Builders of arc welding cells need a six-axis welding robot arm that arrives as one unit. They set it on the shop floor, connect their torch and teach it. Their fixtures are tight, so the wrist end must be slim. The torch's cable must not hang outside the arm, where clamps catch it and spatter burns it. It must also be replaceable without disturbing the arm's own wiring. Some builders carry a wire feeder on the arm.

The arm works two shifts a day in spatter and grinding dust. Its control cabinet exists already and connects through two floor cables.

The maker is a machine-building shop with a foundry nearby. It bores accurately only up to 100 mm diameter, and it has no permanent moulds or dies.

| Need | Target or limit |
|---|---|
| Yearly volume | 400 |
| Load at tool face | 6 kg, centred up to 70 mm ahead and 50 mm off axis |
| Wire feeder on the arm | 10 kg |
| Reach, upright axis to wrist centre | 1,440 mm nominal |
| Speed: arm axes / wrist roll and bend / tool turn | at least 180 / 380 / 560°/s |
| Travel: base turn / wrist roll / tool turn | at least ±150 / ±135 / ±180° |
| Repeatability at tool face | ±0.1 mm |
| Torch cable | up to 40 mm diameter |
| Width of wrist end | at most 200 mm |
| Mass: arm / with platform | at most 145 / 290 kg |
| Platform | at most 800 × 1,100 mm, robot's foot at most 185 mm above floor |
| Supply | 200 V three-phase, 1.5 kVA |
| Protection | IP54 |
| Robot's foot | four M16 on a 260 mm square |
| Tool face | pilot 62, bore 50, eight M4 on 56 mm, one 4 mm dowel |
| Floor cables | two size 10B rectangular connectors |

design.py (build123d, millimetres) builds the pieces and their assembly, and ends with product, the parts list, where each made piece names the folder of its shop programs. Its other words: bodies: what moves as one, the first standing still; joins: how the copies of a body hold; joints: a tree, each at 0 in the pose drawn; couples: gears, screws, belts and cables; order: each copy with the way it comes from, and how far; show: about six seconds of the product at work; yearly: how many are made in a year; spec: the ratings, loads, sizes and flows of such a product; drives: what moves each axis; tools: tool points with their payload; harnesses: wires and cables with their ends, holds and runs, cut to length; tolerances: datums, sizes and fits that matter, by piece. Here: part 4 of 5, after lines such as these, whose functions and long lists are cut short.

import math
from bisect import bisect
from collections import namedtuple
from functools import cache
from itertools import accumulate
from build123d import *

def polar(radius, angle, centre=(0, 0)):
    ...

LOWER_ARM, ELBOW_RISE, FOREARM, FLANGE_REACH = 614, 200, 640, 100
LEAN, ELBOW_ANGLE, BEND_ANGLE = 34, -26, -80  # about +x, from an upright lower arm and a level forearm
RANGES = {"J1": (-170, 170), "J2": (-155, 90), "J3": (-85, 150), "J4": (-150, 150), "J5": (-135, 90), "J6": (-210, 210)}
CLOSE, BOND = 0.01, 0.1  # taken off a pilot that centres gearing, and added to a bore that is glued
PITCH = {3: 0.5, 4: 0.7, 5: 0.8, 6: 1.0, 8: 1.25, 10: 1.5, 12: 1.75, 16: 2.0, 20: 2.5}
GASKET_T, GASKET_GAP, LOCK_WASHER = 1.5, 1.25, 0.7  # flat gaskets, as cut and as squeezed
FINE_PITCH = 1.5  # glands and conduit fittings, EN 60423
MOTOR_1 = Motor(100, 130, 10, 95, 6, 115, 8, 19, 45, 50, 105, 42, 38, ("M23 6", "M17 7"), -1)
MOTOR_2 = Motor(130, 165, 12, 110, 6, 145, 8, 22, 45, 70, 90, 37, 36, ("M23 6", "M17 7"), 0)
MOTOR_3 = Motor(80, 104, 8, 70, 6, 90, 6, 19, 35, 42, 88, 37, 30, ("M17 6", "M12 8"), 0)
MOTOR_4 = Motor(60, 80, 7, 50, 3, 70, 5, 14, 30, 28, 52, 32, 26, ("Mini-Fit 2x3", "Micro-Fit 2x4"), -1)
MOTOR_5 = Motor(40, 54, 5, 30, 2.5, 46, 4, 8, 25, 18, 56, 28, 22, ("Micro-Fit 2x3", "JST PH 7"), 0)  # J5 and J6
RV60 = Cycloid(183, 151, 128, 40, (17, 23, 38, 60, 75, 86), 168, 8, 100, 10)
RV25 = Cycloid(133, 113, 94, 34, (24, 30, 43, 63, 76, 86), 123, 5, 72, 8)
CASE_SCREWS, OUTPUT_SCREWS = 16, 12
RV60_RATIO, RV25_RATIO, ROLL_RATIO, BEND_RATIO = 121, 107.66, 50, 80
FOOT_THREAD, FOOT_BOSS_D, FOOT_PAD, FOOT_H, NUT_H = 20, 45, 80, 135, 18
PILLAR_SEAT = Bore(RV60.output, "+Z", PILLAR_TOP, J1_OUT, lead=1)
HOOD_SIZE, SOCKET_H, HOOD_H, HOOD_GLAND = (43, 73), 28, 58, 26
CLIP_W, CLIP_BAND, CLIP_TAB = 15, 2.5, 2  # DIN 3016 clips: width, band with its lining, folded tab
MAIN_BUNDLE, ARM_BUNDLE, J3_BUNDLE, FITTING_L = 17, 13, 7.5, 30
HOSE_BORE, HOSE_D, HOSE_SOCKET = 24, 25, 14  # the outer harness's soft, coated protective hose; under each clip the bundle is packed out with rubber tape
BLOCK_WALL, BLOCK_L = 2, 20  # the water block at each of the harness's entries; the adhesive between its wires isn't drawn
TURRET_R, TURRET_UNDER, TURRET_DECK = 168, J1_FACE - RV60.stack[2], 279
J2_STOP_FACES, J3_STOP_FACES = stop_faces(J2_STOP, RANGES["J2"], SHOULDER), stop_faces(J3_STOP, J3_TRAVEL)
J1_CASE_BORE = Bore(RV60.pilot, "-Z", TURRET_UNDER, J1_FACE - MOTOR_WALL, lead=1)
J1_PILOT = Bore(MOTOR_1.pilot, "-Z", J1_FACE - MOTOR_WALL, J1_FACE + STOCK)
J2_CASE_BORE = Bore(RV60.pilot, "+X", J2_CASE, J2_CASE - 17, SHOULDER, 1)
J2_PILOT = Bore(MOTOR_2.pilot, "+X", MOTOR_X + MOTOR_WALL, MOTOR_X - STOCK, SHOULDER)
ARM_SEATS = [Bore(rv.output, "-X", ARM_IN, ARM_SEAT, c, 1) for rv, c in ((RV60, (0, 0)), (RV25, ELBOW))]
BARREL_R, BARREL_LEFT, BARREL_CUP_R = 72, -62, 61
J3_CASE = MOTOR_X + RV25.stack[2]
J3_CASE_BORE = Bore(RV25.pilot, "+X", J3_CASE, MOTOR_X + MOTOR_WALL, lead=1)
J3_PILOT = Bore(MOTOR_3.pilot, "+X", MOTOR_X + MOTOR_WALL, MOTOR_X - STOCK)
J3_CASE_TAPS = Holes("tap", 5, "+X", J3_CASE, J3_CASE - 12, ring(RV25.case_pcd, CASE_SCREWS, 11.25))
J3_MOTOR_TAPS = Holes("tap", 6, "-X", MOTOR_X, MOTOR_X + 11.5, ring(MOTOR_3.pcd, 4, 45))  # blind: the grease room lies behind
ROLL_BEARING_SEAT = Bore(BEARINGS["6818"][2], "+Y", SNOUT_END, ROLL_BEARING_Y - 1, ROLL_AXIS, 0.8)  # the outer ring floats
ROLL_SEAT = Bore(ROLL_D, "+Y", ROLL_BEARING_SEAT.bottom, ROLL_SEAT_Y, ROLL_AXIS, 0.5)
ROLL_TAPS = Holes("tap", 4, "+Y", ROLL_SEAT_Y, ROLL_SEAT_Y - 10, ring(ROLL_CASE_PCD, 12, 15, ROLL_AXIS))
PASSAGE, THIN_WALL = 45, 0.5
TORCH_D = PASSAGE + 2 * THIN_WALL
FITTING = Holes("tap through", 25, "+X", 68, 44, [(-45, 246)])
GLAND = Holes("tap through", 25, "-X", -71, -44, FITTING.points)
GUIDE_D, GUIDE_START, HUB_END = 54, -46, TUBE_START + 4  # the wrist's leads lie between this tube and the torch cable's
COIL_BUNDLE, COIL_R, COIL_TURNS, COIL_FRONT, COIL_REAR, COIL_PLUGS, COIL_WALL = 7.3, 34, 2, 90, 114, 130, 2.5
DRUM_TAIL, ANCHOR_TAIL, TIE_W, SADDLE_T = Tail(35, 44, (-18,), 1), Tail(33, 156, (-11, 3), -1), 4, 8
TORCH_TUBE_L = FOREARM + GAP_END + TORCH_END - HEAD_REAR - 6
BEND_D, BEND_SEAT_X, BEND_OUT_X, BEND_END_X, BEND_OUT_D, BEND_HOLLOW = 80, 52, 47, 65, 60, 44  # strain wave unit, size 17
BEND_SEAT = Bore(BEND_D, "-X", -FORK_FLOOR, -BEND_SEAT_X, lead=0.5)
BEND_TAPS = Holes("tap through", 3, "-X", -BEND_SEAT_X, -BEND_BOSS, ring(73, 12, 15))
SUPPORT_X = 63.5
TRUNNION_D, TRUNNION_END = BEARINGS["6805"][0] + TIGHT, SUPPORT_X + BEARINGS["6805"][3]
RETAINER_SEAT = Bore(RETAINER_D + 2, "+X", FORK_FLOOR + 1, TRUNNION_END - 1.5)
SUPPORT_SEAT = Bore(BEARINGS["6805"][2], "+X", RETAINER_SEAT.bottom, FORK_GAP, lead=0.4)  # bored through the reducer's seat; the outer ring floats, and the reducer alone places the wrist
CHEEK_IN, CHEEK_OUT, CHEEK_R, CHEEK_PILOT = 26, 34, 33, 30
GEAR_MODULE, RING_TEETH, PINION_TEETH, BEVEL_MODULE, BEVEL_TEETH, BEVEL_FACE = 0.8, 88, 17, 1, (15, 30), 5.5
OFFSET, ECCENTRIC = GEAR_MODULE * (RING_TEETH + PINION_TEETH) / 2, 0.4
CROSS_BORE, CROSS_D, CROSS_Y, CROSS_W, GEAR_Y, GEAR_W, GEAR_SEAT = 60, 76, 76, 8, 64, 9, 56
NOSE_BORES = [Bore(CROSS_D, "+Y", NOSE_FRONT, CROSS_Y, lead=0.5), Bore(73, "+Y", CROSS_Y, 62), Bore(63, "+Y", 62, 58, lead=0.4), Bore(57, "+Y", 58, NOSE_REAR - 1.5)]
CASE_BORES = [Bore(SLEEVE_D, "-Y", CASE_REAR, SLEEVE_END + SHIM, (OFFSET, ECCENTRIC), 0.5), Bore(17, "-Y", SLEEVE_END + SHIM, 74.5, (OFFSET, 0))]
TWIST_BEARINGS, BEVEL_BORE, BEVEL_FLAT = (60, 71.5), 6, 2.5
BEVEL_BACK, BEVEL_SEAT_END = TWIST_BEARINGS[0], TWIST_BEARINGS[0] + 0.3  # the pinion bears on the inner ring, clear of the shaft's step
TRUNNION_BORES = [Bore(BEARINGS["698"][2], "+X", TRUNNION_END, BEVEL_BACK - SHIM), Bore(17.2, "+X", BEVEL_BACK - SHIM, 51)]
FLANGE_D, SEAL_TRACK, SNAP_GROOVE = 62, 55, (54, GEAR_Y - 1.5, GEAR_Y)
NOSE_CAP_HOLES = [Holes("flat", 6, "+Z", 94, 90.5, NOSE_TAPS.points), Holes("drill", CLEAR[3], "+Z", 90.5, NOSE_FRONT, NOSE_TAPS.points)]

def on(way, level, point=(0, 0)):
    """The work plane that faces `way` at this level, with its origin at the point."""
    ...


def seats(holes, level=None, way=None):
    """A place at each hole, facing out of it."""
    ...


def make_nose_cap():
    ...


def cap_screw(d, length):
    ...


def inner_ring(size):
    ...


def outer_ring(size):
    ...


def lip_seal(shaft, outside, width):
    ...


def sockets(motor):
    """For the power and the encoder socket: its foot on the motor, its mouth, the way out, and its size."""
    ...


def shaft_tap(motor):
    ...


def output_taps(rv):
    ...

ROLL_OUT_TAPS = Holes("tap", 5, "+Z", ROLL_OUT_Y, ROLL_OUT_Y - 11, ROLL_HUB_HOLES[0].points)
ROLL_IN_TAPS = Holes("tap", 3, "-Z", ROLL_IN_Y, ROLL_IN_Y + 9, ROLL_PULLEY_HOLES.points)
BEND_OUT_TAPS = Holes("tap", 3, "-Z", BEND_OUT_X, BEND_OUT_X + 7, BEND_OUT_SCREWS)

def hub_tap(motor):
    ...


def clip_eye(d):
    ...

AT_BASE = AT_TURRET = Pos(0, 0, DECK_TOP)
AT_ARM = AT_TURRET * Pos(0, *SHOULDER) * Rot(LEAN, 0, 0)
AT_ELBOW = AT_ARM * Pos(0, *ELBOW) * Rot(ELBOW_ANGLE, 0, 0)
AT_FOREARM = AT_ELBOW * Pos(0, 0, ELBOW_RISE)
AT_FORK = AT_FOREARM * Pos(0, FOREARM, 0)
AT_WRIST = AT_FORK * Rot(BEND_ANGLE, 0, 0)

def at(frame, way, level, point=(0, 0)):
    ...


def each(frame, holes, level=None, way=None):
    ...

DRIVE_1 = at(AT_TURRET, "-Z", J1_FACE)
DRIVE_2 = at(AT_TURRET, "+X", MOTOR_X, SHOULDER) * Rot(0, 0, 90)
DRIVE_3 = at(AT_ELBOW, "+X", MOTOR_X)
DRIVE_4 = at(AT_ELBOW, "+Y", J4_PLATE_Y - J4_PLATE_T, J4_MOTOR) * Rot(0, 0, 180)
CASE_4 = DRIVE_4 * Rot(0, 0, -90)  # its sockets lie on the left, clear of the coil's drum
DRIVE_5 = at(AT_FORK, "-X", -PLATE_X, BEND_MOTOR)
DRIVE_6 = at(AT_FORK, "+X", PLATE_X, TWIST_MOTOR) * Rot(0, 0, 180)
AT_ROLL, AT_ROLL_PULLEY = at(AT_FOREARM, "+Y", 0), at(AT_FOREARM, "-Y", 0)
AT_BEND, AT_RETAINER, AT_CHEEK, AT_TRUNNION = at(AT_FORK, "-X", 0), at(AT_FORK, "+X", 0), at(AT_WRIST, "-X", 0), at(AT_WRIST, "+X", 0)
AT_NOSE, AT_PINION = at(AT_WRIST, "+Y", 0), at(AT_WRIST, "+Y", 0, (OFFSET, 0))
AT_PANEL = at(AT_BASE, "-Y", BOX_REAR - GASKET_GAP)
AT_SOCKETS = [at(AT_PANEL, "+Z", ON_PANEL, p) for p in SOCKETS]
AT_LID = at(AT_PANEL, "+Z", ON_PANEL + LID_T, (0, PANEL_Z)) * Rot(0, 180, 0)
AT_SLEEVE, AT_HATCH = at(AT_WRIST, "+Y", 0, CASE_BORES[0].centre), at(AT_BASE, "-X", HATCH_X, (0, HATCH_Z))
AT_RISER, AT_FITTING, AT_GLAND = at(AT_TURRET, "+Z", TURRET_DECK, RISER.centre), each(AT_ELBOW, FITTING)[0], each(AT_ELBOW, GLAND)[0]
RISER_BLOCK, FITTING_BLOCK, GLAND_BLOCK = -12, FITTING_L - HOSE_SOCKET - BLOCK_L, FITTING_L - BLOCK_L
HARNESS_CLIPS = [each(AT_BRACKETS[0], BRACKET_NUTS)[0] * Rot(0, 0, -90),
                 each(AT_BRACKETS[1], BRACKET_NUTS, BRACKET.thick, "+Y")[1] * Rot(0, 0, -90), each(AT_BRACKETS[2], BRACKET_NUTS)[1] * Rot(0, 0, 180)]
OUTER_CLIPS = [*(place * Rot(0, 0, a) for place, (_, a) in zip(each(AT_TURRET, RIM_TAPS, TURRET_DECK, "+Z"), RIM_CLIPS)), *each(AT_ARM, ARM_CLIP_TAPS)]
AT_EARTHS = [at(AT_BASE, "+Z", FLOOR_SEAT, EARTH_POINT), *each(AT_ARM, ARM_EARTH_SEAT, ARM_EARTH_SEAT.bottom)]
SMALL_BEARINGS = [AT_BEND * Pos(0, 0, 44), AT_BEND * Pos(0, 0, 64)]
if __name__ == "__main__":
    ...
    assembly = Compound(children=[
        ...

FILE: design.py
        AT_NOSE * Pos(0, 0, CROSS_Y) * inner_ring("RA6008"),  # Flange bearing inner-1
        AT_NOSE * Pos(0, 0, CROSS_Y) * outer_ring("RA6008"),  # Flange bearing outer-1
        AT_NOSE * Pos(0, 0, NOSE_BORES[2].bottom) * lip_seal(SEAL_TRACK, NOSE_BORES[2].d, 4),  # Rear lip seal-1
        AT_NOSE * make_nose_cap(),  # Nose cap-1
        at(AT_NOSE, "-Z", 94) * lip_seal(FLANGE_D, 70, 5),  # Front lip seal-1
        *[p * cap_screw(3, 10) for p in each(AT_NOSE, NOSE_CAP_HOLES[1])],  # Nose screw
    ])


# ================================================================ the product
def point(frame, *place):
    return [round(v, 3) for v in (frame * Pos(*place or (0, 0, 0))).position]


def way(frame, *along):
    return [round(v, 6) for v in (frame * Pos(*along)).position - frame.position]


def copies(name, last, first=1):
    return [f"{name}-{k}" for k in range(first, last + 1)]


def made(material, finish, *names):
    return {name: {"folder": name.lower().replace(" ", "_"), "material": material, "finish": finish} for name in names}


def standard(size, *names):
    return {name: {"bought": size} for name in names}


def bought(what, finish, grams, *tapped, material="steel", male=None):
    threads = [{"male": False, "d": h.d, "pitch": PITCH[h.d], "from": point(p), "to": point(p, 0, 0, -abs(h.top - h.bottom))} for h in tapped for p in seats(h)]
    if male:
        d, pitch, start, end = male
        threads.append({"male": True, "d": d, "pitch": pitch, "from": [0, 0, start], "to": [0, 0, end]})
    return {"bought": what, "finish": finish, "material": material, "grams": grams, **({"threads": threads} if threads else {})}


def servo(name, motor, what, grams, cap="black plastic"):
    return {f"{name} motor stator": bought(what, "black paint", round(0.58 * grams)),
            f"{name} motor rotor": bought(what, "steel", round(0.22 * grams), *[shaft_tap(motor)] * (motor.shaft > MOTOR_4.shaft)),
            f"{name} brake": bought(what, "steel", round(0.15 * grams)),
            f"{name} encoder": bought(what, cap, round(0.05 * grams), material="aluminium")}


def servo_fixed(name, k=1):
    return [f"{name} motor stator-{k}", f"{name} brake-{k}", f"{name} encoder-{k}"]


BLUE, CAST, STEEL, BAR, SHEET = "#1b4597 paint", "aluminium A356", "mild steel S235", "aluminium 6061-T6", "aluminium 5052-H32"
SHAFT_STEEL, GEAR_STEEL, STAINLESS, ACETAL = "alloy steel 42CrMo4", "case-hardening steel 16MnCr5", "stainless steel 304", "acetal (POM)"
MAIN_REDUCER, ELBOW_REDUCER = "cycloidal reducer RV-60N-121 with angular contact main bearings", "cycloidal reducer RV-25N-107.66 with angular contact main bearings"
ROLL_REDUCER, BEND_REDUCER = "hollow strain wave reducer FBS-32-50-2UH, size 32, with crossed roller bearing", "strain wave reducer SHD-17-80-2SH, size 17, with crossed roller bearing"
CONNECTOR, CROSSED_ROLLER = "heavy-duty connector set, size 10B, 42 poles and PE, 250 V 10 A, coded", "crossed roller bearing RA6008, 60x76x8"
ROLL_BEARING, SWIVEL_FOOT = "deep groove ball bearing 6818-2RS, 90x115x13", "swivel levelling foot M20, ball captive to 3 kN of pull, pad 80 with two anchor holes"

# The first three motors are ordered with shaft seals. They run up to 5000 rpm, the other three to 6000.
# Elbow cover, side covers, caps, bend hub, bend bearing plate and bearing retainer are bedded in sealing compound, which isn't drawn
# Cap screws are 12.9. All screws but the earth screws are set with medium thread lock, which also seals the threads that pass a wall.
# Those with a washer on a casting are tightened to 200 (M16), 70 (M10), 35 (M8) and 12 N m (M6), which presses it with 145 MPa at most.
# Grease: NLGI 00 reducer grease in J1 to J3 and NLGI 1 EP gear grease in J6, renewed through their ports; the strain wave units are filled for life.
PIECES = {
    **made(STEEL, "#56668c paint", "Deck", "Side bar", "Cross bar", "Foot boss"),
    **made(CAST, BLUE, "Base", "Lower arm", "Elbow housing", "Elbow cover", "Forearm tube", "Fork", "Right cover", "Left cover", "Wrist body"),
    **made("ductile iron", BLUE, "Turret"),
    **made(STEEL, "zinc steel", "Connector panel", "Battery lid", "Harness bracket", "Tie bracket", "Roll motor plate", "Wrist motor plate"),
    **made(SHEET, BLUE, "Shoulder cap", "Port cap", "Hatch"),
    **made(SHEET, "black paint", "Elbow cap"),
    **made(BAR, "aluminium", "Roll pulley", "Bend pulley", "Twist pulley", "Bend hub", "Bend bearing plate", "Bearing spacer", "Bearing retainer"),
    **made(BAR, "black anodised aluminium", "Nose cap", "Bay cap"),
    **made("aluminium 7075-T6", BLUE, "Roll hub"),
    **made("steel C45", "blackened steel", "Eccentric sleeve", "Lock ring"),
    **made(STAINLESS, "steel", "Guide tube", "Torch tube"),
    **made(ACETAL, "white plastic", "Port bush", "Guide bush", "Glide plate"),
    **made("PA12", "grey plastic", "Coil anchor", "Coil drum"),
    **made(SHAFT_STEEL, "blackened steel", "Stop pin", "Bend shaft", "Twist shaft", "Tool flange"),
    **made(SHAFT_STEEL, "steel", "Ring gear"),
    **made(GEAR_STEEL, "steel", "Pinion shaft"),
    **made("rubber NBR", "black rubber", "Panel gasket", "Lid gasket", "Hatch gasket"),
    **made("FR4", "green", "Battery board"),
    **servo("J1", MOTOR_1, "AC servo motor 200 V 1000 W 3.18 N m, 100 flange, with 24 V brake 8 N m and 17-bit absolute encoder", 5000, "#4a161c plastic"),
    **servo("J2", MOTOR_2, "AC servo motor 200 V 1300 W 5.1 N m, 130 flange, with 24 V brake 12 N m and 17-bit absolute encoder", 8100),
    **servo("J3", MOTOR_3, "AC servo motor 200 V 750 W 2.39 N m, 80 flange, with 24 V brake 3.8 N m and 17-bit absolute encoder", 3400),
    **servo("J4", MOTOR_4, "AC servo motor 200 V 200 W 0.64 N m, 60 flange, with 24 V brake 1.3 N m and 17-bit absolute encoder", 1400),
    **servo("Wrist", MOTOR_5, "AC servo motor 200 V 100 W 0.32 N m, 40 flange, with 24 V brake 0.35 N m and 17-bit absolute encoder", 650),
    "Main reducer case": bought(MAIN_REDUCER, BLUE, 3700),
    "Main reducer output": bought(MAIN_REDUCER, "blackened steel", 5200, output_taps(RV60)),
    "J1 input gear": bought(MAIN_REDUCER, "steel", 330),
    "J2 input gear": bought(MAIN_REDUCER, "steel", 300),
    "Elbow reducer case": bought(ELBOW_REDUCER, BLUE, 1600),
    "Elbow reducer output": bought(ELBOW_REDUCER, "blackened steel", 2200, output_taps(RV25)),
    "J3 input gear": bought(ELBOW_REDUCER, "steel", 240),
    "Roll reducer case": bought(ROLL_REDUCER, "steel", 1100),
    "Roll reducer output": bought(ROLL_REDUCER, "steel", 640, ROLL_OUT_TAPS),
    "Roll wave generator": bought(ROLL_REDUCER, "steel", 460, ROLL_IN_TAPS),
    "Bend flexspline": bought(BEND_REDUCER, "steel", 200),
    "Bend circular spline": bought(BEND_REDUCER, "steel", 155, BEND_OUT_TAPS),
    "Bend wave generator": bought(BEND_REDUCER, "steel", 65),
    "Roll drive pulley": bought("timing pulley HTD 5M, 32 teeth, bore 14", "aluminium", 65, hub_tap(MOTOR_4), material="aluminium"),
    "Bend drive pulley": bought("timing pulley HTD 3M, 30 teeth, bore 8", "aluminium", 19, hub_tap(MOTOR_5), material="aluminium"),
    "Twist drive pulley": bought("timing pulley HTD 3M, 15 teeth, bore 8", "aluminium", 7, hub_tap(MOTOR_5), material="aluminium"),
    "Roll belt": bought("timing belt HTD 360-5M, 9 wide", "black rubber", 12, material="rubber"),
    "Bend belt": bought("timing belt HTD 420-3M, 6 wide", "black rubber", 6, material="rubber"),
    "Twist belt": bought("timing belt HTD 531-3M, 6 wide", "black rubber", 8, material="rubber"),
    "Bevel pinion": bought("stock bevel gear, case-hardened and lapped as a pair, module 1, 15 teeth, bore 6 with a flat", "steel", 6),
    "Bevel wheel": bought("stock bevel gear, case-hardened and lapped as a pair, module 1, 30 teeth, bore 8, hub cross-drilled 2.5", "steel", 26),
    "Pinion shim": bought("precision shim rings 17x19, 0.1 to 0.9 in steps of 0.02 as the mesh asks", "steel", 0.2),
    "Sleeve shim": bought("shim rings DIN 988 22x32, 0.1 to 0.9 in steps of 0.05 as the mesh asks", "steel", 1.7),
    "Roll bearing inner": bought(ROLL_BEARING, "steel", 110),
    "Roll bearing outer": bought(ROLL_BEARING, "steel", 170),
    "Flange bearing inner": bought(CROSSED_ROLLER, "steel", 35),
    "Flange bearing outer": bought(CROSSED_ROLLER, "steel", 55),
    **standard("BEARING 688", "Input bearing inner", "Input bearing outer"),
    **standard("BEARING 698", "Twist bearing inner", "Twist bearing outer"),
    **standard("BEARING 6000", "Pinion bearing inner", "Pinion bearing outer"),
    **standard("BEARING 6805", "Support bearing inner", "Support bearing outer"),
    "Dowel": bought("shouldered locating pin, ground, head 12 g6, shank 10 p6", "steel", 18),
    "Diamond pin": bought("relieved (diamond) locating pin, ground, head 12 g6, shank 10 p6", "steel", 15),
    "Spring pin": bought("slotted spring pin ISO 8752 2.5x14", "blackened steel", 0.3, material="spring steel"),
    "Key": bought("parallel key DIN 6885 A 2x2x8", "steel", 0.3),
    "Snap ring": {**bought("snap ring (circlip) SW 55x1.5", "blackened steel", 4, material="spring steel"), "flexible": True},
    "Earth lock washer": bought("serrated lock washer DIN 6798 A 6.4", "zinc steel", 0.5),
    "End washer": bought("shaft end washer 3.2x11x1", "zinc steel", 0.7),
    "Main output washer": bought("conical spring washer DIN 6796 10.5x23x2.5", "blackened steel", 6.5, material="spring steel"),
    "Elbow output washer": bought("conical spring washer DIN 6796 8.4x18x2", "blackened steel", 3.1, material="spring steel"),
    **standard("ISO7089 M16", "Anchor washer"),
    **standard("ISO7089 M6", "Forearm washer"),
    **standard("ISO2338 5x16", "Forearm dowel"),
    **standard("ISO2338 4x12", "Cheek dowel"),
    "Rear lip seal": bought("shaft seal 55x63x4 NBR", "black rubber", 4, material="rubber NBR"),
    "Front lip seal": bought("shaft seal 62x70x5 FKM", "black rubber", 6, material="rubber FKM"),
    "Sealing cap": bought("sealing end cap 32x4 NBR", "black rubber", 6, material="rubber NBR"),
    "Dust seal": bought("axial lip seal 306x316x7 NBR", "black rubber", 30, material="rubber NBR"),
    **standard("ORING 148x2", "Main case O-ring"),
    **standard("ORING 50x2", "Main output O-ring"),
    **standard("ORING 110x2", "Elbow case O-ring"),
    **standard("ORING 44x2", "Elbow output O-ring"),
    **standard("ORING 46x1.5", "Torch tube O-ring"),
    **standard("ORING 92x2", "J1 pilot O-ring"),
    **standard("ORING 107x2", "J2 pilot O-ring"),
    **standard("ORING 67x2", "J3 pilot O-ring"),
    "Grease nipple": bought("grease nipple DIN 71412 A M6", "zinc steel", 3, male=(6, 1, 0, -5.5)),
    **{name: bought("screw plug M6 with sealing collar", "zinc steel", 3, male=(6, 1, 0, -8)) for name in ("Vent screw", "Gear port plug")},
    "Drain plug": bought("screw plug M10 with sealing collar", "zinc steel", 8, male=(10, PITCH[10], 0, -8)),
    "Stop sleeve": bought("polyurethane buffer sleeve 19.5x26x50, 90 Shore A", "black rubber", 14, material="polyurethane"),
    "Shoulder buffer": bought("polyurethane stop buffer 30x30, 95 Shore A, with stud M8", "black rubber", 40, material="polyurethane", male=(8, PITCH[8], 0, -16)),
    "Elbow buffer": bought("polyurethane stop buffer 25x25, 95 Shore A, with stud M6", "black rubber", 22, material="polyurethane", male=(6, PITCH[6], 0, -12)),
    "Stop buffer": bought("polyurethane stop buffer 24x26 on a flanged steel bush", "black rubber", 22, material="polyurethane"),
    "Levelling foot": bought(SWIVEL_FOOT, "blackened steel", 300, male=(FOOT_THREAD, PITCH[FOOT_THREAD], 38, FOOT_H)),
    "Foot pad": bought(SWIVEL_FOOT, "blackened steel", 600),
    "Socket housing": bought(CONNECTOR, "#a39a78 paint", 130, material="aluminium"),
    "Socket insert": bought(CONNECTOR, "grey plastic", 70, material="PC"),
    "Socket gasket": bought("flange gasket for a heavy-duty housing, size 10B", "black rubber", 3, material="rubber NBR"),
    "Plug hood": bought(CONNECTOR, "#b9ac84 paint", 260, material="aluminium"),
    "Harness clip": bought("rubber-lined cable clip DIN 3016, 17 x 15", "zinc steel", 13),
    "Outer clip": bought(f"rubber-lined cable clip DIN 3016, {HOSE_D} x {CLIP_W}", "zinc steel", 19),
    "Grommet": bought("slit cable grommet 44 x 20 EPDM", "black rubber", 18, material="rubber EPDM"),
    "Harness gland": bought("split fitting M25 for a protective hose of 25 mm, with a sealing insert for 15 to 17 mm", "black plastic", 22, material="PA6", male=(FITTING.d, FINE_PITCH, 0, -12)),
    "Cable gland": bought("split cable gland M25, insert for 10 to 12 mm", "black plastic", 24, material="PA6", male=(GLAND.d, FINE_PITCH, 0, -12)),
    **{f"{name} water block": bought(f"water block for a wire bundle of {d} mm: hot-melt combs in an adhesive-lined shrink sleeve", "black rubber", grams, material="polyolefin rubber")
       for name, d, grams in (("Riser", MAIN_BUNDLE, 4), ("Elbow", ARM_BUNDLE, 3), ("Branch", J3_BUNDLE, 1.5))},
    "Drum spacer": bought("steel spacer sleeve 4.3x6x35", "zinc steel", 3.8),
    **standard("CLINCH M6", "Clinch nut"),
    **standard("STANDOFF M3x8", "Standoff"),
    **standard("ISO4032 M20", "Foot nut"),
    **standard("ISO4762 M16x45", "Anchor screw"),
    **standard("ISO4762 M10x35", "Main output screw"),
    **standard("ISO4762 M8x35", "Main case screw", "Elbow output screw", "Buffer screw"),
    **standard("ISO4762 M8x25", "Main motor screw"),
    **standard("ISO4762 M8x18", "Turret motor screw"),
    **standard("ISO4762 M6x50", "Elbow input screw"),
    **standard("ISO4762 M6x40", "Main input screw"),
    **standard("ISO4762 M6x30", "Fork screw"),
    **standard("ISO4762 M6x25", "Forearm screw"),
    **standard("ISO4762 M6x18", "Elbow motor screw"),
    **standard("ISO4762 M6x16", "Roll plate screw"),
    **standard("ISO4762 M6x12", "Earth screw", "Thread-locked bracket screw", "Clip screw"),
    **standard("ISO4762 M5x55", "Roll hub screw"),
    **standard("ISO4762 M5x30", "Elbow case screw", "Elbow cover screw"),
    **standard("ISO4762 M5x16", "Cheek screw"),
    **standard("ISO4762 M5x12", "Panel screw", "Hatch screw", "Roll motor screw"),
    **standard("ISO4762 M4x40", "Drum screw"),
    **standard("ISO4762 M4x30", "Roll case screw"),
    **standard("ISO4762 M4x16", "Tube clamp screw"),
    **standard("ISO4762 M4x12", "Wrist plate screw"),
    **standard("ISO4762 M4x10", "Socket screw", "Wrist motor screw"),
    **standard("ISO4762 M3x25", "Roll pulley screw"),
    **standard("ISO4762 M3x22", "Bend case screw"),
    **standard("ISO4762 M3x12", "Bend hub screw"),
    **standard("ISO4762 M3x10", "Nose screw"),
    **standard("ISO7380 M6x12", "Glide plate screw"),
    **standard("ISO7380 M4x10", "Cap screw", "Side cover screw", "Bay cap screw"),
    **standard("ISO7380 M4x6", "Tie bracket screw"),
    **standard("ISO7380 M3x8", "Lid screw", "Board screw", "Retainer screw", "Thread-locked end screw"),
    **standard("ISO4026 M4x4", "Pulley set screw"),
    **standard("ISO4026 M4x6", "Sleeve set screw"),
    **standard("ISO4026 M12x12", "Eyebolt hole plug"),
}

BODIES = {
    "base": ["Base-1"],
    "turret": ["Turret-1", *copies("Main reducer case", 2), *copies("Main case screw", 32), *copies("Main case O-ring", 2), *servo_fixed("J1"), *servo_fixed("J2"), "J1 pilot O-ring-1", "J2 pilot O-ring-1",
               *copies("Turret motor screw", 4), *copies("Main motor screw", 4), *copies("Harness bracket", 3, 2), *copies("Clinch nut", 3, 2), *copies("Thread-locked bracket screw", 6, 3), "Grommet-1", *copies("Harness clip", 3, 2), *copies("Outer clip", 3), *copies("Clip screw", 6, 2),
               "Stop pin-1", "Stop sleeve-1", *copies("Shoulder buffer", 2), "Riser water block-1", *copies("Grease nipple", 2), "Vent screw-1"],
    "lower arm": ["Lower arm-1", "Main reducer output-2", *copies("Main output screw", 24, 13), "Main output O-ring-2", "Elbow reducer output-1", *copies("Elbow output screw", 12), "Elbow output O-ring-1",
                  "Shoulder cap-1", "Elbow cap-1", *copies("Cap screw", 8), *copies("Outer clip", 5, 4), *copies("Clip screw", 8, 7), *copies("Vent screw", 3, 2),
                  *copies("Main output washer", 24, 13), *copies("Elbow output washer", 12), "Earth lock washer-2", "Earth screw-2"],
    "elbow": ["Elbow housing-1", "Elbow reducer case-1", *copies("Elbow case screw", 16), "Elbow case O-ring-1", *servo_fixed("J3"), "J3 pilot O-ring-1", *copies("Elbow motor screw", 4), "Harness gland-1", "Cable gland-1",
              "Elbow cover-1", *copies("Elbow cover screw", 4), "Port cap-1", *copies("Cap screw", 12, 9), "Roll reducer case-1", *copies("Roll case screw", 12), *servo_fixed("J4"), "Roll motor plate-1",
              *copies("Roll motor screw", 4), *copies("Roll plate screw", 4), "Roll belt-1", "Tie bracket-1", *copies("Tie bracket screw", 2), *copies("Elbow buffer", 2), "Stop buffer-1", "Buffer screw-1", "Grease nipple-3",
              "Roll bearing outer-1", "Port bush-1", "Eyebolt hole plug-1", "Coil drum-1", *copies("Drum spacer", 2), *copies("Drum screw", 2), "Elbow water block-1", "Branch water block-1"],
    "forearm": ["Forearm tube-1", "Roll reducer output-1", "Roll hub-1", *copies("Roll hub screw", 12), "Roll bearing inner-1", "Guide tube-1", *copies("Forearm screw", 8), *copies("Fork screw", 8),
                *copies("Forearm washer", 16), *copies("Forearm dowel", 2), "Fork-1", "Torch tube-1", "Torch tube O-ring-1", "Tube clamp screw-1", "Guide bush-1", "Coil anchor-1",
                "Bay cap-1", *copies("Bay cap screw", 4), "Right cover-1", "Left cover-1", *copies("Side cover screw", 12),
                *servo_fixed("Wrist"), *servo_fixed("Wrist", 2), *copies("Wrist motor plate", 2), *copies("Wrist motor screw", 8), *copies("Wrist plate screw", 8), "Bend belt-1", "Twist belt-1",
                "Bend flexspline-1", "Bend bearing plate-1", *copies("Bend case screw", 12), "Input bearing outer-2", "Support bearing outer-1", "Twist bearing outer-2", "Bearing retainer-1", *copies("Retainer screw", 3)],
    "wrist": ["Wrist body-1", "Bend circular spline-1", "Bend hub-1", *copies("Bend hub screw", 12), *copies("Cheek screw", 4), "Cheek dowel-1", "Input bearing outer-1", "Twist bearing outer-1", "Pinion shim-1", "Lock ring-1", "Support bearing inner-1",
              *copies("Pinion bearing outer", 2), "Bearing spacer-1", "Eccentric sleeve-1", "Sleeve shim-1", *copies("Sleeve set screw", 2), *copies("Gear port plug", 4), "Sealing cap-1",
              "Flange bearing outer-1", "Rear lip seal-1", "Front lip seal-1", "Nose cap-1", *copies("Nose screw", 6)],
    "flange": ["Tool flange-1", "Ring gear-1", "Snap ring-1", "Flange bearing inner-1"],
    "J1 rotor": ["J1 motor rotor-1", "J1 input gear-1", "Main input screw-1"],
    "J2 rotor": ["J2 motor rotor-1", "J2 input gear-1", "Main input screw-2"],
    "J3 rotor": ["J3 motor rotor-1", "J3 input gear-1", "Elbow input screw-1"],
    "J4 input": ["Roll wave generator-1", "Roll pulley-1", *copies("Roll pulley screw", 6)],
    "J4 rotor": ["J4 motor rotor-1", "Roll drive pulley-1", "Pulley set screw-1"],
    "J5 input": ["Bend shaft-1", "Bend wave generator-1", "Key-1", "Bend pulley-1", *copies("Input bearing inner", 2), "End washer-1", "Thread-locked end screw-1"],
    "J5 rotor": ["Wrist motor rotor-1", "Bend drive pulley-1", "Pulley set screw-2"],
    "J6 pinion": ["Pinion shaft-1", "Bevel wheel-1", "Spring pin-1", *copies("Pinion bearing inner", 2)],
    "J6 input": ["Twist shaft-1", "Bevel pinion-1", "Twist pulley-1", *copies("Twist bearing inner", 2), "End washer-2", "Thread-locked end screw-2"],
    "J6 rotor": ["Wrist motor rotor-2", "Twist drive pulley-1", "Pulley set screw-3"],
}
X, Y, Z, LEFT, REAR, DOWN = (1, 0, 0), (0, 1, 0), (0, 0, 1), (-1, 0, 0), (0, -1, 0), (0, 0, -1)


def hinge(name, parent, child, frame, axis=Z, drawn=0):
    travel = {"range": [end - drawn for end in RANGES[name]]} if name in RANGES else {}
    return {"name": name, "type": "hinge", "on": parent, "moves": child, "at": point(frame), "axis": way(frame, *axis), **travel}

JOINTS = [
    hinge("J1", "base", "turret", AT_BASE * Pos(0, 0, TURRET_UNDER)),
    hinge("J2", "turret", "lower arm", AT_ARM, X, LEAN),
    hinge("J3", "lower arm", "elbow", AT_ELBOW, X, ELBOW_ANGLE),
    hinge("J4", "elbow", "forearm", AT_FOREARM, Y),
    hinge("J5", "forearm", "wrist", AT_FORK, X, BEND_ANGLE),
    hinge("J6", "wrist", "flange", AT_NOSE * Pos(0, 0, FLANGE_REACH)),
    *(hinge(name, parent, name, frame) for name, parent, frame in (
        ("J1 rotor", "turret", DRIVE_1), ("J2 rotor", "turret", DRIVE_2), ("J3 rotor", "elbow", DRIVE_3), ("J4 input", "elbow", AT_ROLL), ("J4 rotor", "elbow", DRIVE_4),
        ("J5 input", "forearm", SMALL_BEARINGS[1]), ("J5 rotor", "forearm", DRIVE_5), ("J6 pinion", "wrist", AT_PINION), ("J6 input", "wrist", AT_TRUNNION * Pos(0, 0, TWIST_BEARINGS[0])), ("J6 rotor", "forearm", DRIVE_6))),
]
COUPLES = [
    {"follows": "J1 rotor", "drive": "J1", "ratio": RV60_RATIO, "between": ["J1 input gear-1", "Main reducer output-1"], "unit": True},
    {"follows": "J2 rotor", "drive": "J2", "ratio": RV60_RATIO, "between": ["J2 input gear-1", "Main reducer output-2"], "unit": True},
    {"follows": "J3 rotor", "drive": "J3", "ratio": -RV25_RATIO, "between": ["J3 input gear-1", "Elbow reducer output-1"], "unit": True},
    {"follows": "J4 input", "drive": "J4", "ratio": -ROLL_RATIO, "between": ["Roll wave generator-1", "Roll reducer output-1"], "unit": True},
    {"follows": "J4 rotor", "drive": "J4 input", "between": ["Roll drive pulley-1", "Roll pulley-1"], "belt": "Roll belt-1"},
    {"follows": "J5 input", "drive": "J5", "ratio": BEND_RATIO + 1, "between": ["Bend wave generator-1", "Bend circular spline-1"], "unit": True},
    {"follows": "J5 rotor", "drive": "J5 input", "between": ["Bend drive pulley-1", "Bend pulley-1"], "belt": "Bend belt-1"},
    {"follows": "J6 pinion", "drive": "J6", "ratio": -RING_TEETH / PINION_TEETH, "between": ["Pinion shaft-1", "Ring gear-1"]},
    {"follows": "J6 input", "drive": "J6 pinion", "ratio": -BEVEL_TEETH[1] / BEVEL_TEETH[0], "between": ["Bevel pinion-1", "Bevel wheel-1"]},
    # Bending J5 turns this belt too, and the controller makes up for it; the couple follows J6 alone
    {"follows": "J6 rotor", "drive": "J6 input", "between": ["Twist drive pulley-1", "Twist pulley-1"], "belt": "Twist belt-1"},
]


def drive(joint, motor, rated, peak, speed, k=1):
    return {"joint": joint, "by": [f"{motor} motor stator-{k}", f"{motor} motor rotor-{k}"], "rated": rated, "peak": peak, "speed": speed, "brake": True}


# Motor torque x ratio x efficiency; J5 is limited by its reducer, and the peak of J6 by its belt and bevel pair.
DRIVES = [drive("J1", "J1", 300, 920, 230), drive("J2", "J2", 520, 1450, 200), drive("J3", "J3", 205, 600, 230),
          drive("J4", "J4", 32, 90, 430), drive("J5", "Wrist", 15, 29, 430), {**drive("J6", "Wrist", 9, 18, 630, 2), "with": "J5"}]


def middle(cut, centre):
    return point(on(cut.way, (cut.top + cut.bottom) / 2, centre).location)


def fitted(seat, **zone):
    return {"at": middle(seat, seat.centre), "d": seat.d, "size": "H7", **zone, "ra": 1.6}


def held(bores, patterns=(), position=0.05, more=(), **datums):
    """Seats and their zone of position; screw circles are placed within 0.1 of them."""
    return {"general": "ISO 2768-mK", **datums, "features": [*(fitted(b, position=position) for b in bores),
                                                             *({"at": middle(h, p), "d": h.d, "position": 0.1} for h in patterns for p in h.points), *more]}


def in_line(d, size, *place, position=0.02):
    """A seat or pilot between the fifth axis's two bearings."""
    return {"at": list(place), "d": d, "size": size, "position": position, "ra": 1.6}


def shoulders(*places):
    return [{"at": list(place), "place": 0.05} for place in places]


# A reducer's seat and its motor's pilot are concentric within 0.03. Seats over 100 are beyond the boring head, so in the iron turret each pair is ground in one holding
# In the elbow housing the reducer's milled seat is the datum, and the pilot is bored on its clocked centre; the fourth axis's two seats are milled in one set-up, within 0.05.
# The fork's two seats are bored in one set-up, the bend hub's two pilots are turned in one chucking, and the trunnion is turned from the cheek's finished face and seat.
TOLERANCES = {
    "Base": held([PILLAR_SEAT], position=0.1),
    "Turret": held([J1_CASE_BORE, J1_PILOT, J2_CASE_BORE, J2_PILOT], position=0.03),
    "Lower arm": held(ARM_SEATS, position=0.1),
    "Elbow housing": held([ROLL_SEAT, ROLL_BEARING_SEAT], [J3_CASE_TAPS, J3_MOTOR_TAPS, ROLL_TAPS], more=[fitted(J3_CASE_BORE), fitted(J3_PILOT, position=0.03)],
                          datums=[[J3_CASE, 0, 4 - BARREL_R], middle(J3_CASE_BORE, (0, J3_CASE_BORE.d / 2))]),
    "Fork": held([BEND_SEAT, SUPPORT_SEAT], [BEND_TAPS], 0.02, shoulders((RETAINER_SEAT.bottom, 0, 30)), datums=[[-BEND_SEAT_X, 0, 36], [-BEND_END_X, 0, BEND_D / 2]]),
    "Bend hub": held([], more=[{"at": [0, 0, BEND_OUT_X + 1], "d": BEND_HOLLOW - CLOSE, "size": "js6", "ra": 1.6}, in_line(CHEEK_PILOT - CLOSE, "js6", 0, 0, CHEEK_OUT - 1, position=0.025), *shoulders((0, 19, CHEEK_OUT))],
                     datums=[[0, 30, BEND_OUT_X], [0, (BEND_HOLLOW - CLOSE) / 2, BEND_OUT_X + 1]]),
    "Wrist body": held([NOSE_BORES[0], CASE_BORES[0]], datums=[[-CHEEK_OUT, 0, 19], [1.5 - CHEEK_OUT, 0, CHEEK_PILOT / 2]],
                       more=[in_line(CHEEK_PILOT, "H7", 1.5 - CHEEK_OUT, 0, 0), in_line(TRUNNION_D, "js6", SUPPORT_X + 3, 0, 0, position=0.03),
                             in_line(TRUNNION_BORES[0].d, "H7", BEVEL_BACK + 3, 0, 0, position=0.03),
                             *shoulders((SUPPORT_X, 0, 13.5), (TRUNNION_BORES[0].bottom, 0, 9), (OFFSET, CASE_BORES[0].bottom, 13))]),
}


# ---------------------------------------------------------------- order of assembly
def put(names, frame=None, side=Z, travel=60):
    return {"put": [names] if isinstance(names, str) else names, **({"from": way(frame, *side), "travel": travel} if frame else {})}


def group(name, steps, frame, side, travel):
    """Built on the bench, then put in as one."""
    return {"group": name, "steps": steps}, put(f"@{name}", frame, side, travel)


def bearing(name, k=1):
    return [f"{name} bearing inner-{k}", f"{name} bearing outer-{k}"]


def reducer_steps(name, k, frame):
    return (*group(f"{name} reducer {k}", [put([f"{name} reducer case-{k}", f"{name} reducer output-{k}"]), put(f"{name} case O-ring-{k}", frame, DOWN, 30), put(f"{name} output O-ring-{k}", frame, Z, 10)], frame, Z, 90),
            put(copies(f"{name} case screw", CASE_SCREWS * k, CASE_SCREWS * (k - 1) + 1), frame))


def geared_motor_steps(name, frame, end_screw, screws):
    steps = [put([*servo_fixed(name), f"{name} motor rotor-1"]), put(f"{name} pilot O-ring-1", frame), put(f"{name} input gear-1", frame), put(end_screw, frame)]
    return *group(f"{name} motor", steps, frame, DOWN, 340), put(screws, frame, DOWN, 260)


def belt_motor_steps(name, k, frame, plate, screws, pulley, lock):
    return [put([*servo_fixed(name, k), f"{name} motor rotor-{k}"]), put(plate, frame), put(screws, frame, DOWN, 130), put(pulley, frame), put(lock, frame, X, 30)]


def bracket_steps(k):
    return [put(f"Harness bracket-{k}"), put(f"Clinch nut-{k}", HARNESS_CLIPS[k - 1], DOWN, 10)]


def clip_steps():
    """The clip on the base's floor slides down its bracket; the others are laid on."""
    names = copies("Harness clip", len(HARNESS_CLIPS)) + copies("Outer clip", len(OUTER_CLIPS))
    return [step for k, (name, frame) in enumerate(zip(names, HARNESS_CLIPS + OUTER_CLIPS), 1)
            for step in (put(name, frame, LEFT if k == 1 else Z, 25), put(f"Clip screw-{k}", frame, Z, 90 if k < 3 else 40))]


def belt_step(name):
    return {"put": [name], "in_place": "wound"}  # an endless belt, slipped over the large pulley with the motor slid in


TURRET_STEPS = [
    put("Turret-1"), *reducer_steps("Main", 1, DRIVE_1), put("Stop pin-1", DRIVE_1), put("Stop sleeve-1", DRIVE_1),
    *group("under bracket", bracket_steps(2), DRIVE_1, Z, 60), put(copies("Thread-locked bracket screw", 4, 3), DRIVE_1, Z, 90),
    *group("top bracket", bracket_steps(3), AT_TURRET, Z, 60), put(copies("Thread-locked bracket screw", 6, 5), AT_TURRET, Z, 90),
]
PEDESTAL_STEPS = [
    put("Base-1"), put("Glide plate-1", AT_BASE, Z, 260), put("Dust seal-1", AT_BASE), put("Drain plug-1", AT_HATCH, Z, 130), *group("floor bracket", bracket_steps(1), AT_BASE, Z, 260),
    put([*copies("Thread-locked bracket screw", 2), *copies("Glide plate screw", 3), "Earth lock washer-1"], AT_BASE, Z, 260), put("Earth screw-1", AT_BASE, Z, 260),
    *group("turret", TURRET_STEPS, AT_BASE, Z, 150), put(copies("Main output washer", 12), AT_BASE, DOWN, 240), put(copies("Main output screw", 12), AT_BASE, DOWN, 240),
]
PANEL_STEPS = [put("Connector panel-1"), put(copies("Socket gasket", 2), AT_PANEL), *(put([f"Socket housing-{k}", f"Socket insert-{k}"], AT_PANEL) for k in (1, 2)), put(copies("Socket screw", 8), AT_PANEL)]
BATTERY_STEPS = [put("Battery lid-1"), put(copies("Standoff", 4), AT_LID, DOWN, 20), put("Battery board-1", AT_LID), put(copies("Board screw", 4), AT_LID)]
ELBOW_STEPS = [
    put("Elbow housing-1"), put("Eyebolt hole plug-1", AT_ELBOW), *reducer_steps("Elbow", 1, DRIVE_3), *(put(f"Elbow buffer-{k}", AT_ELBOW * face, Z, 20) for k, face in enumerate(J3_STOP_FACES, 1)), put("Grease nipple-3", DRIVE_3, DOWN, 90),
    *geared_motor_steps("J3", DRIVE_3, "Elbow input screw-1", copies("Elbow motor screw", 4)),
    *group("roll reducer", [put(["Roll reducer case-1", "Roll reducer output-1", "Roll wave generator-1"]), put("Roll pulley-1", AT_ROLL, DOWN), put(copies("Roll pulley screw", 6), AT_ROLL, DOWN)], AT_ROLL, Z, 100),
    put(copies("Roll case screw", 12), AT_ROLL, Z, 90), *group("roll hub", [put("Roll hub-1"), put(bearing("Roll"), AT_ROLL, DOWN), put("Guide tube-1", AT_ROLL, DOWN, 70)], AT_ROLL, Z, 150),
    put(copies("Roll hub screw", 12), AT_ROLL, Z, 70), put("Guide bush-1", AT_ROLL, DOWN, 90), put("Stop buffer-1", AT_ROLL), put("Buffer screw-1", AT_ROLL),
    *group("roll motor", [*belt_motor_steps("J4", 1, DRIVE_4, "Roll motor plate-1", copies("Roll motor screw", 4), "Roll drive pulley-1", "Pulley set screw-1"),
                          put("Tie bracket-1", DRIVE_4, DOWN), put(copies("Tie bracket screw", 2), DRIVE_4, DOWN, 30)], DRIVE_4, DOWN, 120),
    belt_step("Roll belt-1"), put(copies("Roll plate screw", 4), DRIVE_4, DOWN, 130),
]
WRIST_STEPS = [
    put("Wrist body-1"), put("Sleeve shim-1", AT_PINION, DOWN, 80),
    *group("pinion", [put("Pinion shaft-1"), put(bearing("Pinion", 2), AT_PINION, DOWN), put("Bearing spacer-1", AT_PINION, DOWN), put(bearing("Pinion"), AT_PINION, DOWN),
                      put("Eccentric sleeve-1", AT_PINION, DOWN), put("Bevel wheel-1", AT_PINION, DOWN), put("Spring pin-1", AT_PINION, X, 20)], AT_PINION, DOWN, 110),
    put("Pinion shim-1", AT_TRUNNION, Z, 20), put("Rear lip seal-1", AT_NOSE),
    *group("flange", [put("Tool flange-1"), put(bearing("Flange"), AT_NOSE, DOWN), put("Ring gear-1", AT_NOSE, DOWN), put("Snap ring-1", AT_NOSE, DOWN, 20)], AT_NOSE, Z, 50),
    *group("nose cap", [put("Nose cap-1"), put("Front lip seal-1", AT_NOSE, Z, 20)], AT_NOSE, Z, 30), put(copies("Nose screw", 6), AT_NOSE), put(copies("Sleeve set screw", 2), AT_WRIST, Z, 20),
]
FOREARM_STEPS = [
    *group("tube", [put("Forearm tube-1"), put("Forearm dowel-1", AT_ROLL, DOWN, 20), put("Forearm dowel-2", AT_ROLL, Z, 20)], AT_ROLL, Z, 60),
    *(put(f"Forearm {name}-{k}", AT_ROLL, Z, 40) for k in range(1, 9) for name in ("washer", "screw")),
    put("Fork-1", AT_ROLL), put(copies("Forearm washer", 16, 9), AT_ROLL, Z, 200), put(copies("Fork screw", 8), AT_ROLL, Z, 200),
    {"group": "bay cap", "steps": [put("Bay cap-1"), put("Torch tube O-ring-1", AT_ROLL, DOWN, 10)]},
    {"put": ["@bay cap"], "path": [way(AT_FORK, 0, 20, 0), way(AT_FORK, 0, 0, 140)]}, put(copies("Bay cap screw", 4), AT_ROLL),
    *group("torch tube", [put("Torch tube-1"), put("Coil anchor-1", AT_ROLL, DOWN, 120)], AT_ROLL, DOWN, TORCH_TUBE_L),  # with the wrist's harness on it
    put("Tube clamp screw-1", AT_FORK), *group("coil drum", [put("Coil drum-1"), put(copies("Drum spacer", 2), AT_ROLL, Z, 40)], AT_ROLL, DOWN, 140), put(copies("Drum screw", 2), AT_ROLL, DOWN, 110),
    {"group": "wrist", "steps": WRIST_STEPS}, {"put": ["@wrist"], "path": [way(AT_FORK, -10, 0, 0), way(AT_WRIST, 0, 140, 0)]},
    put(bearing("Support"), AT_FORK, X),
    *group("twist input", [put("Twist shaft-1"), put(bearing("Twist"), AT_TRUNNION, DOWN, 20), put("Bevel pinion-1", AT_TRUNNION, DOWN, 20)], AT_TRUNNION, Z, 40),  # back onto the shim that was chosen on the bench
    put("Lock ring-1", AT_TRUNNION, Z, 30), put(bearing("Twist", 2), AT_TRUNNION), put("Sealing cap-1", AT_PINION, DOWN, 60),
    *group("bend reducer", [put(["Bend flexspline-1", "Bend circular spline-1"]), *group("bend hub", [put("Bend hub-1"), put(bearing("Input"), AT_BEND, Z, 20), put("Cheek dowel-1", AT_BEND, DOWN, 20)], AT_BEND, DOWN, 20),
                            put(copies("Bend hub screw", 12), AT_BEND, DOWN, 30)], AT_BEND, Z, 60),
    put(copies("Cheek screw", 4), AT_FORK, X, 130), put("Bearing retainer-1", AT_FORK, X), put(copies("Retainer screw", 3), AT_FORK, X),
    put(copies("Gear port plug", 2), AT_WRIST, Z, 20), put(copies("Gear port plug", 4, 3), AT_WRIST, DOWN, 20),
    *group("bend input", [put("Bend shaft-1"), put("Key-1", AT_BEND, X, 10), put("Bend wave generator-1", AT_BEND)], AT_BEND, Z, 50),
    put(bearing("Input", 2), AT_BEND), put("Bend bearing plate-1", AT_BEND), put(copies("Bend case screw", 12), AT_BEND),
    put("Bend pulley-1", AT_BEND), put("End washer-1", AT_BEND), put("Thread-locked end screw-1", AT_BEND), put("Twist pulley-1", AT_TRUNNION), put("End washer-2", AT_TRUNNION), put("Thread-locked end screw-2", AT_TRUNNION),
    *group("twist motor", belt_motor_steps("Wrist", 2, DRIVE_6, "Wrist motor plate-2", copies("Wrist motor screw", 8, 5), "Twist drive pulley-1", "Pulley set screw-3"), DRIVE_6, Z, 150),
    belt_step("Twist belt-1"), put(copies("Wrist plate screw", 8, 5), DRIVE_6),
    *group("bend motor", belt_motor_steps("Wrist", 1, DRIVE_5, "Wrist motor plate-1", copies("Wrist motor screw", 4), "Bend drive pulley-1", "Pulley set screw-2"), DRIVE_5, Z, 150),
    belt_step("Bend belt-1"), put(copies("Wrist plate screw", 4), DRIVE_5),
]
ORDER = [
    put("Deck-1"), put(copies("Foot boss", 4), AT_BASE, DOWN), put(copies("Side bar", 2), AT_BASE, DOWN), put(copies("Cross bar", 4), AT_BASE, DOWN),
    *(step for k in range(1, 5) for step in group(f"foot {k}", [put([f"Levelling foot-{k}", f"Foot pad-{k}"]), put(f"Foot nut-{k}", AT_BASE)], AT_BASE, DOWN, 50)),
    put(["Dowel-1", "Diamond pin-1"], AT_BASE), *group("pedestal", PEDESTAL_STEPS, AT_BASE, Z, 60), put(copies("Anchor washer", 4), AT_BASE), put(copies("Anchor screw", 4), AT_BASE),
    put(["Grease nipple-1", "Vent screw-1"], AT_TURRET), *geared_motor_steps("J1", DRIVE_1, "Main input screw-1", copies("Turret motor screw", 4)),
    *reducer_steps("Main", 2, DRIVE_2), *(put(f"Shoulder buffer-{k}", AT_TURRET * face, Z, 20) for k, face in enumerate(J2_STOP_FACES, 1)), put("Grease nipple-2", DRIVE_2, DOWN, 90),
    *geared_motor_steps("J2", DRIVE_2, "Main input screw-2", copies("Main motor screw", 4)),
    put("Lower arm-1", DRIVE_2), put([*copies("Main output washer", 24, 13), "Earth lock washer-2"], DRIVE_2), put([*copies("Main output screw", 24, 13), *copies("Vent screw", 3, 2), "Earth screw-2"], DRIVE_2),
    *group("elbow", ELBOW_STEPS, DRIVE_3, DOWN, 80), put(copies("Elbow output washer", 12), DRIVE_3), put(copies("Elbow output screw", 12), DRIVE_3),
    put(["Shoulder cap-1", "Elbow cap-1"], DRIVE_2), put(copies("Cap screw", 8), DRIVE_2),
    put("Grommet-1", AT_TURRET, Z, 25), put("Harness gland-1", AT_FITTING), put("Cable gland-1", AT_GLAND),
    put("Riser water block-1", AT_RISER, DOWN, 25), put("Elbow water block-1", AT_FITTING, Z, 40), put("Branch water block-1", AT_GLAND, Z, 25),  # they sit on the harness, and are drawn home with it
    *clip_steps(),
    put("Hatch gasket-1", AT_HATCH), put("Hatch-1", AT_HATCH), put(copies("Hatch screw", 8), AT_HATCH), *FOREARM_STEPS,
    put("Panel gasket-1", AT_PANEL), *group("panel", PANEL_STEPS, AT_PANEL, Z, 60), put(copies("Panel screw", 6), AT_PANEL),
    put("Lid gasket-1", AT_PANEL), *group("battery", BATTERY_STEPS, AT_PANEL, Z, 70), put(copies("Lid screw", 4), AT_PANEL),
    *group("elbow cover", [put("Elbow cover-1"), put("Port bush-1", AT_ELBOW, REAR, 30)], AT_ELBOW, REAR, 90),
    put(copies("Elbow cover screw", 4), AT_ELBOW, REAR, 100), put("Port cap-1", AT_ELBOW, REAR), put(copies("Cap screw", 12, 9), AT_ELBOW, REAR),
    put("Right cover-1", AT_FORK, X), put(copies("Side cover screw", 6), AT_FORK, X), put("Left cover-1", AT_FORK, LEFT), put(copies("Side cover screw", 12, 7), AT_FORK, LEFT),
    put(copies("Plug hood", 2), AT_PANEL),
]

# ---------------------------------------------------------------- wiring but for the floor cables and the outer harness
# The drives stand in the controller's own cabinet, which is fed with 200 V three-phase, 1.5 kVA. The floor cables bring three rails:
#   X1, 200 V from six servo amplifiers: J1 6.4 A, J2 8.5 A, J3 4.2 A, J4 1.6 A, J5 and J6 1 A, and three times that for seconds.
#   X1, 24 V 4 A from six brake outputs; a brake holds when its output is off.
#   X2, 5 V 0.6 A from the amplifiers' encoder inputs, with one RS-485 pair an axis.
# The 3.6 V cell behind the connector panel keeps the encoders' turn counts. The stop buttons on cabinet and pendant drop the
# amplifiers' contactors and the brake outputs. The cabinet's breaker, the amplifiers' current limits and a 1.25 A fuse on each brake output protect the wires.
# Earth comes through the frame contact (PE) of X1, which makes first, breaks last and earths hood and housing; that of X2 is bonded to it.
# From there it goes to a screw in the base, to one in the lower arm, and to each motor, whose flange earths turret, elbow and fork.
# The round power plugs have five poles and PE: U 1, V 2, W 6, brake 4 and 5, and earth on the leading contact in the third place.
# Each encoder has three twisted pairs in one screen; beyond the elbow, a screened pair for its data and single wires for supply and battery. The drain has a pin of its own all the way to the amplifier.
# The arm's harness is made on the bench and drawn in from the base, plugs first; grommet and glands are split. Where it passes them, its wires are combed apart
# and sealed one by one in a water block; the two outside breakouts and the necks of the round power plugs are filled with the same adhesive under shrink sleeve.
# The third motor's plugs, and the wrist motors', get their housings after threading. The wrist's harness goes in and out on the torch tube, and plugs into the arm's in the elbow.
PHASES = [("1.5 mm2", 6.4), ("1.5 mm2", 8.5), ("AWG18", 4.2), ("AWG22", 1.6), ("AWG24", 1), ("AWG24", 1)]
BRAKES = [("AWG22", 0.7), ("AWG22", 0.8), ("AWG22", 0.4), ("AWG22", 0.3), ("AWG24", 0.3), ("AWG24", 0.3)]
INSULATION, ARM_PAIRS, WRIST_PAIRS = "PTFE flex 600 V", ("3x2x0.14 screened robot cable", 4.2), ("1x2x0.08 screened robot cable", 2.7)
POWER_PINS = [("U", "red"), ("V", "white"), ("W", "black"), ("PE", "green-yellow"), ("BRAKE+", "brown"), ("BRAKE-", "blue")]
HEAVY_DUTY = "heavy-duty 43"  # 42 poles and the frame contact
ROUND_PLUGS, ROUND_PINS = ("power1", "power2", "power3"), {"U": 1, "V": 2, "W": 6, "PE": "PE", "BRAKE+": 4, "BRAKE-": 5}
ENCODER_PINS = [("5V", "red", 0.1), ("0V", "black", 0.1), ("DATA+", "blue", 0.02), ("DATA-", "white", 0.02), ("BAT+", "orange", 0.001), ("BAT-", "grey", 0.001), ("SCREEN", "drain", 0)]


def net(axis, name):
    return name if name in ("PE", "BAT+", "BAT-") else f"J{axis}_{name}"


def motor_wires(axis, start, end):
    """start and end: a plug, and the number of pins that come before this axis's."""
    wires = []
    for pin, (name, colour) in enumerate(POWER_PINS, 1):
        size, amps = (BRAKES if "BRAKE" in name else PHASES)[axis - 1]
        source = "splice.1" if (name, start[0]) == ("PE", "x1") else f"{start[0]}.{start[1] + pin}"
        contact = ROUND_PINS[name] if end[0] in ROUND_PLUGS else end[1] + pin
        wires.append([net(axis, name), source, f"{end[0]}.{contact}", f"{size} {INSULATION} {colour}", 0 if name == "PE" else amps])
    return wires


def encoder_cable(axis, start, end, kind, d):
    cores = [[net(axis, name), str(start[1] + pin), str(end[1] + pin), colour, amps] for pin, (name, colour, amps) in enumerate(ENCODER_PINS, 1)]
    return {"kind": kind, "d": d, "from": start[0], "to": end[0], "cores": cores}


def data_pair(cable):
    """Of an encoder's cores, those that lie in a screen beyond the elbow."""
    return {**cable, "cores": [core for core in cable["cores"] if "DATA" in core[0] or "SCREEN" in core[0]]}


def supply_wires(cable):
    """The others, as single wires."""
    return [[name, f"{cable['from']}.{start}", f"{cable['to']}.{end}", f"AWG28 {INSULATION} {colour}", amps]
            for name, start, end, colour, amps in (core for core in cable["cores"] if core not in data_pair(cable)["cores"])]


def motor_plugs(axis, frame, motor, name, k=1, **words):
    stator, _, encoder = servo_fixed(name, k)
    return {f"{end}{axis}": {"on": copy, "by": plug, "at": point(frame, *mouth), "out": way(frame, *out), "row": way(frame, *(Y if motor.facing else X)), "keyed": "by its lead's length and marker", **words}
            for end, copy, plug, (_, mouth, out, _) in zip(("power", "encoder"), (stator, encoder), motor.plugs, sockets(motor))}


def through(frame, *places):
    return [point(frame, *place) for place in places]


def station(frame, place, along, **held):
    return {**held, "at": point(frame, *place), "along": way(frame, *Vector(along).normalized())}


def floor_cable(name, k, kind, d, cores, length, places):
    frame = AT_SOCKETS[k - 1]
    return {"name": name, "runs": [["hood", length, *map(list, places[:-1]), "cabinet"]], "cables": [{"kind": kind, "d": d, "from": "hood", "to": "cabinet", "cores": cores}],
            "ends": {"hood": {"on": f"Socket housing-{k}", "drawn": f"Plug hood-{k}", "by": HEAVY_DUTY, "amps": 10, "keyed": "coding pins", "at": point(frame, 0, 0, SOCKET_H + HOOD_H + HOOD_GLAND), "out": way(frame, *Z)},
                     "cabinet": {"by": "open", "at": list(places[-1]), "out": list(LEFT)}}}


AXES = range(1, 7)
WRIST_AXES, POWER_WAYS, ENCODER_WAYS = (5, 6), len(POWER_PINS), len(ENCODER_PINS)


def far_end(name, ways, axis):
    """Where the arm's harness ends for an axis: on its motor, or at the wrist's plugs in the elbow."""
    return (name, ways * WRIST_AXES.index(axis)) if axis in WRIST_AXES else (f"{name}{axis}", 0)


def elbow_plugs(out, mate, **words):
    return {name: {"by": f"Micro-Fit 2x{ways}", "body": "elbow", "mates": f"{mate}.{name}", "at": point(AT_ELBOW, x, -COIL_PLUGS, 138), "out": way(AT_ELBOW, *out), "row": way(AT_ELBOW, *Y), **words}
            for name, ways, x in (("power", POWER_WAYS, 38), ("encoder", ENCODER_WAYS, 49))}


def round_tube(radius, angle, y):
    x, z = polar(radius, angle)
    return x, y, z


def coil_ties(name, tail, level, **held):
    start, ahead = Vector(round_tube(tail.radius, tail.angle, -level)), Vector(round_tube(1, tail.angle + 90, 0))
    return {f"{name} tie{k}": station(AT_FOREARM, start + ahead * tie, ahead, **held) for k, tie in enumerate(tail.ties, 1)}


EARTH_WIRES = [["PE", start, end, f"2.5 mm2 {INSULATION} green-yellow", 0] for start, end in (("x1.PE", "splice.1"), ("x2.PE", "splice.1"), ("splice.1", "earth1.1"), ("splice.1", "earth2.1"))]
POWER_WIRES = [wire for axis in AXES for wire in motor_wires(axis, ("x1", POWER_WAYS * (axis - 1)), far_end("power", POWER_WAYS, axis))] + EARTH_WIRES
ENCODER_CABLES = [encoder_cable(axis, ("x2", ENCODER_WAYS * (axis - 1)), far_end("encoder", ENCODER_WAYS, axis), *ARM_PAIRS) for axis in AXES]
BATTERY_WIRES = [[name, f"battery.{2 * axis - 1 + k}", f"x2.{ENCODER_WAYS * axis - 2 + k}", f"AWG26 {colour}", amps] for axis in AXES for k, (name, colour, amps) in enumerate(ENCODER_PINS[4:6])]
# The wrist's leads lie in one layer on the torch tube, the wires 1 high and the data pairs 2.7 in a gap of 3.5, bonded side by side and taped down outside the guide tube. They turn with it.
# In the elbow a coil of 2.3 turns takes up the fourth axis: from buffer to buffer its radius goes from 28.4 to 42.2; it would lie on the tube at 26.7, and in the drum at 42.4.
WRIST_LEADS, LEAD_R, LEAD_TAPES = {"encoder6": 240, "power5": 260, "encoder5": 280, "power6": 300}, (TORCH_D + GUIDE_D - 2 * THIN_WALL) / 4, (-56, 120, 250, 375)
COIL_SWEEP, COIL_STEPS = 360 * COIL_TURNS + ANCHOR_TAIL.angle - DRUM_TAIL.angle, 22
COIL_POINTS = [round_tube(COIL_R, DRUM_TAIL.angle + COIL_SWEEP * k / COIL_STEPS, (COIL_REAR - COIL_FRONT) * k / COIL_STEPS - COIL_REAR) for k in range(1, COIL_STEPS)]
WRIST_ENCODERS = [encoder_cable(axis, far_end("encoder", ENCODER_WAYS, axis), (f"encoder{axis}", 0), *WRIST_PAIRS) for axis in WRIST_AXES]
HARNESSES = [
    {"name": "Arm harness", "after": "Cap screw-8",
     "ends": {
         **{f"x{k}": {"on": f"Socket housing-{k}", "drawn": f"Socket insert-{k}", "by": HEAVY_DUTY, "amps": 10, "mm2": 2.5, "fitted_in_place": True, "keyed": "coding pins", "at": point(frame), "out": way(frame, *DOWN)}
            for k, frame in enumerate(AT_SOCKETS, 1)},
         "battery": {"board": "Battery board-1", "ref": "J1"}, "splice": station(AT_BASE, (5, -148, 62), (-3, 1, 0), by="splice"),
         "earth1": {"on": "Earth screw-1", "by": "ring M6", "at": point(AT_EARTHS[0], 0, 0, LOCK_WASHER), "out": list(LEFT), "row": list(Z)},
         "earth2": {"on": "Earth screw-2", "by": "ring M6", "at": point(AT_EARTHS[1], 0, 0, LOCK_WASHER), "out": way(AT_ARM, *DOWN), "row": list(X)},
         **motor_plugs(1, DRIVE_1, MOTOR_1, "J1"), **motor_plugs(2, DRIVE_2, MOTOR_2, "J2"), **motor_plugs(3, DRIVE_3, MOTOR_3, "J3", fitted_in_place=True), **motor_plugs(4, CASE_4, MOTOR_4, "J4"),
         **elbow_plugs(DOWN, "Wrist harness")},
     "holds": {
         **{f"clip{k}": station(frame, clip_eye(MAIN_BUNDLE), Y, by=f"Harness clip-{k}", after=f"Harness clip-{k}") for k, frame in enumerate(HARNESS_CLIPS, 1)},
         **{f"saddle{k}": station(frame, clip_eye(HOSE_D), Y, by=f"Outer clip-{k}", after=f"Outer clip-{k}") for k, frame in enumerate(OUTER_CLIPS, 1)},
         "riser": station(AT_RISER, (0, 0, RISER_BLOCK + BLOCK_L / 2), Z, by="Riser water block-1", after="Riser water block-1"),
         "fitting": station(AT_FITTING, (0, 0, 20), Z, by="Harness gland-1", after="Harness gland-1"),
         "block": station(AT_FITTING, (0, 0, 0), Z, by="Elbow water block-1", after="Elbow water block-1"),
         "gland": station(AT_GLAND, (0, 0, GLAND_BLOCK + BLOCK_L / 2), Z, by="Branch water block-1", after="Branch water block-1"),
         "elbow tie": station(AT_ELBOW, (50, -68, 179), Z, tie="Tie bracket-1"),
         "box": station(AT_BASE, (-72, -108, 58), (-4, 3, 0)), "head": station(AT_ELBOW, (-15, -45, 248), LEFT), "wall": station(AT_ELBOW, (-53, -68, 168), (0, -2, -1)),
         "side": station(AT_ELBOW, (-135, -30, 175), (0, 3, -9))},
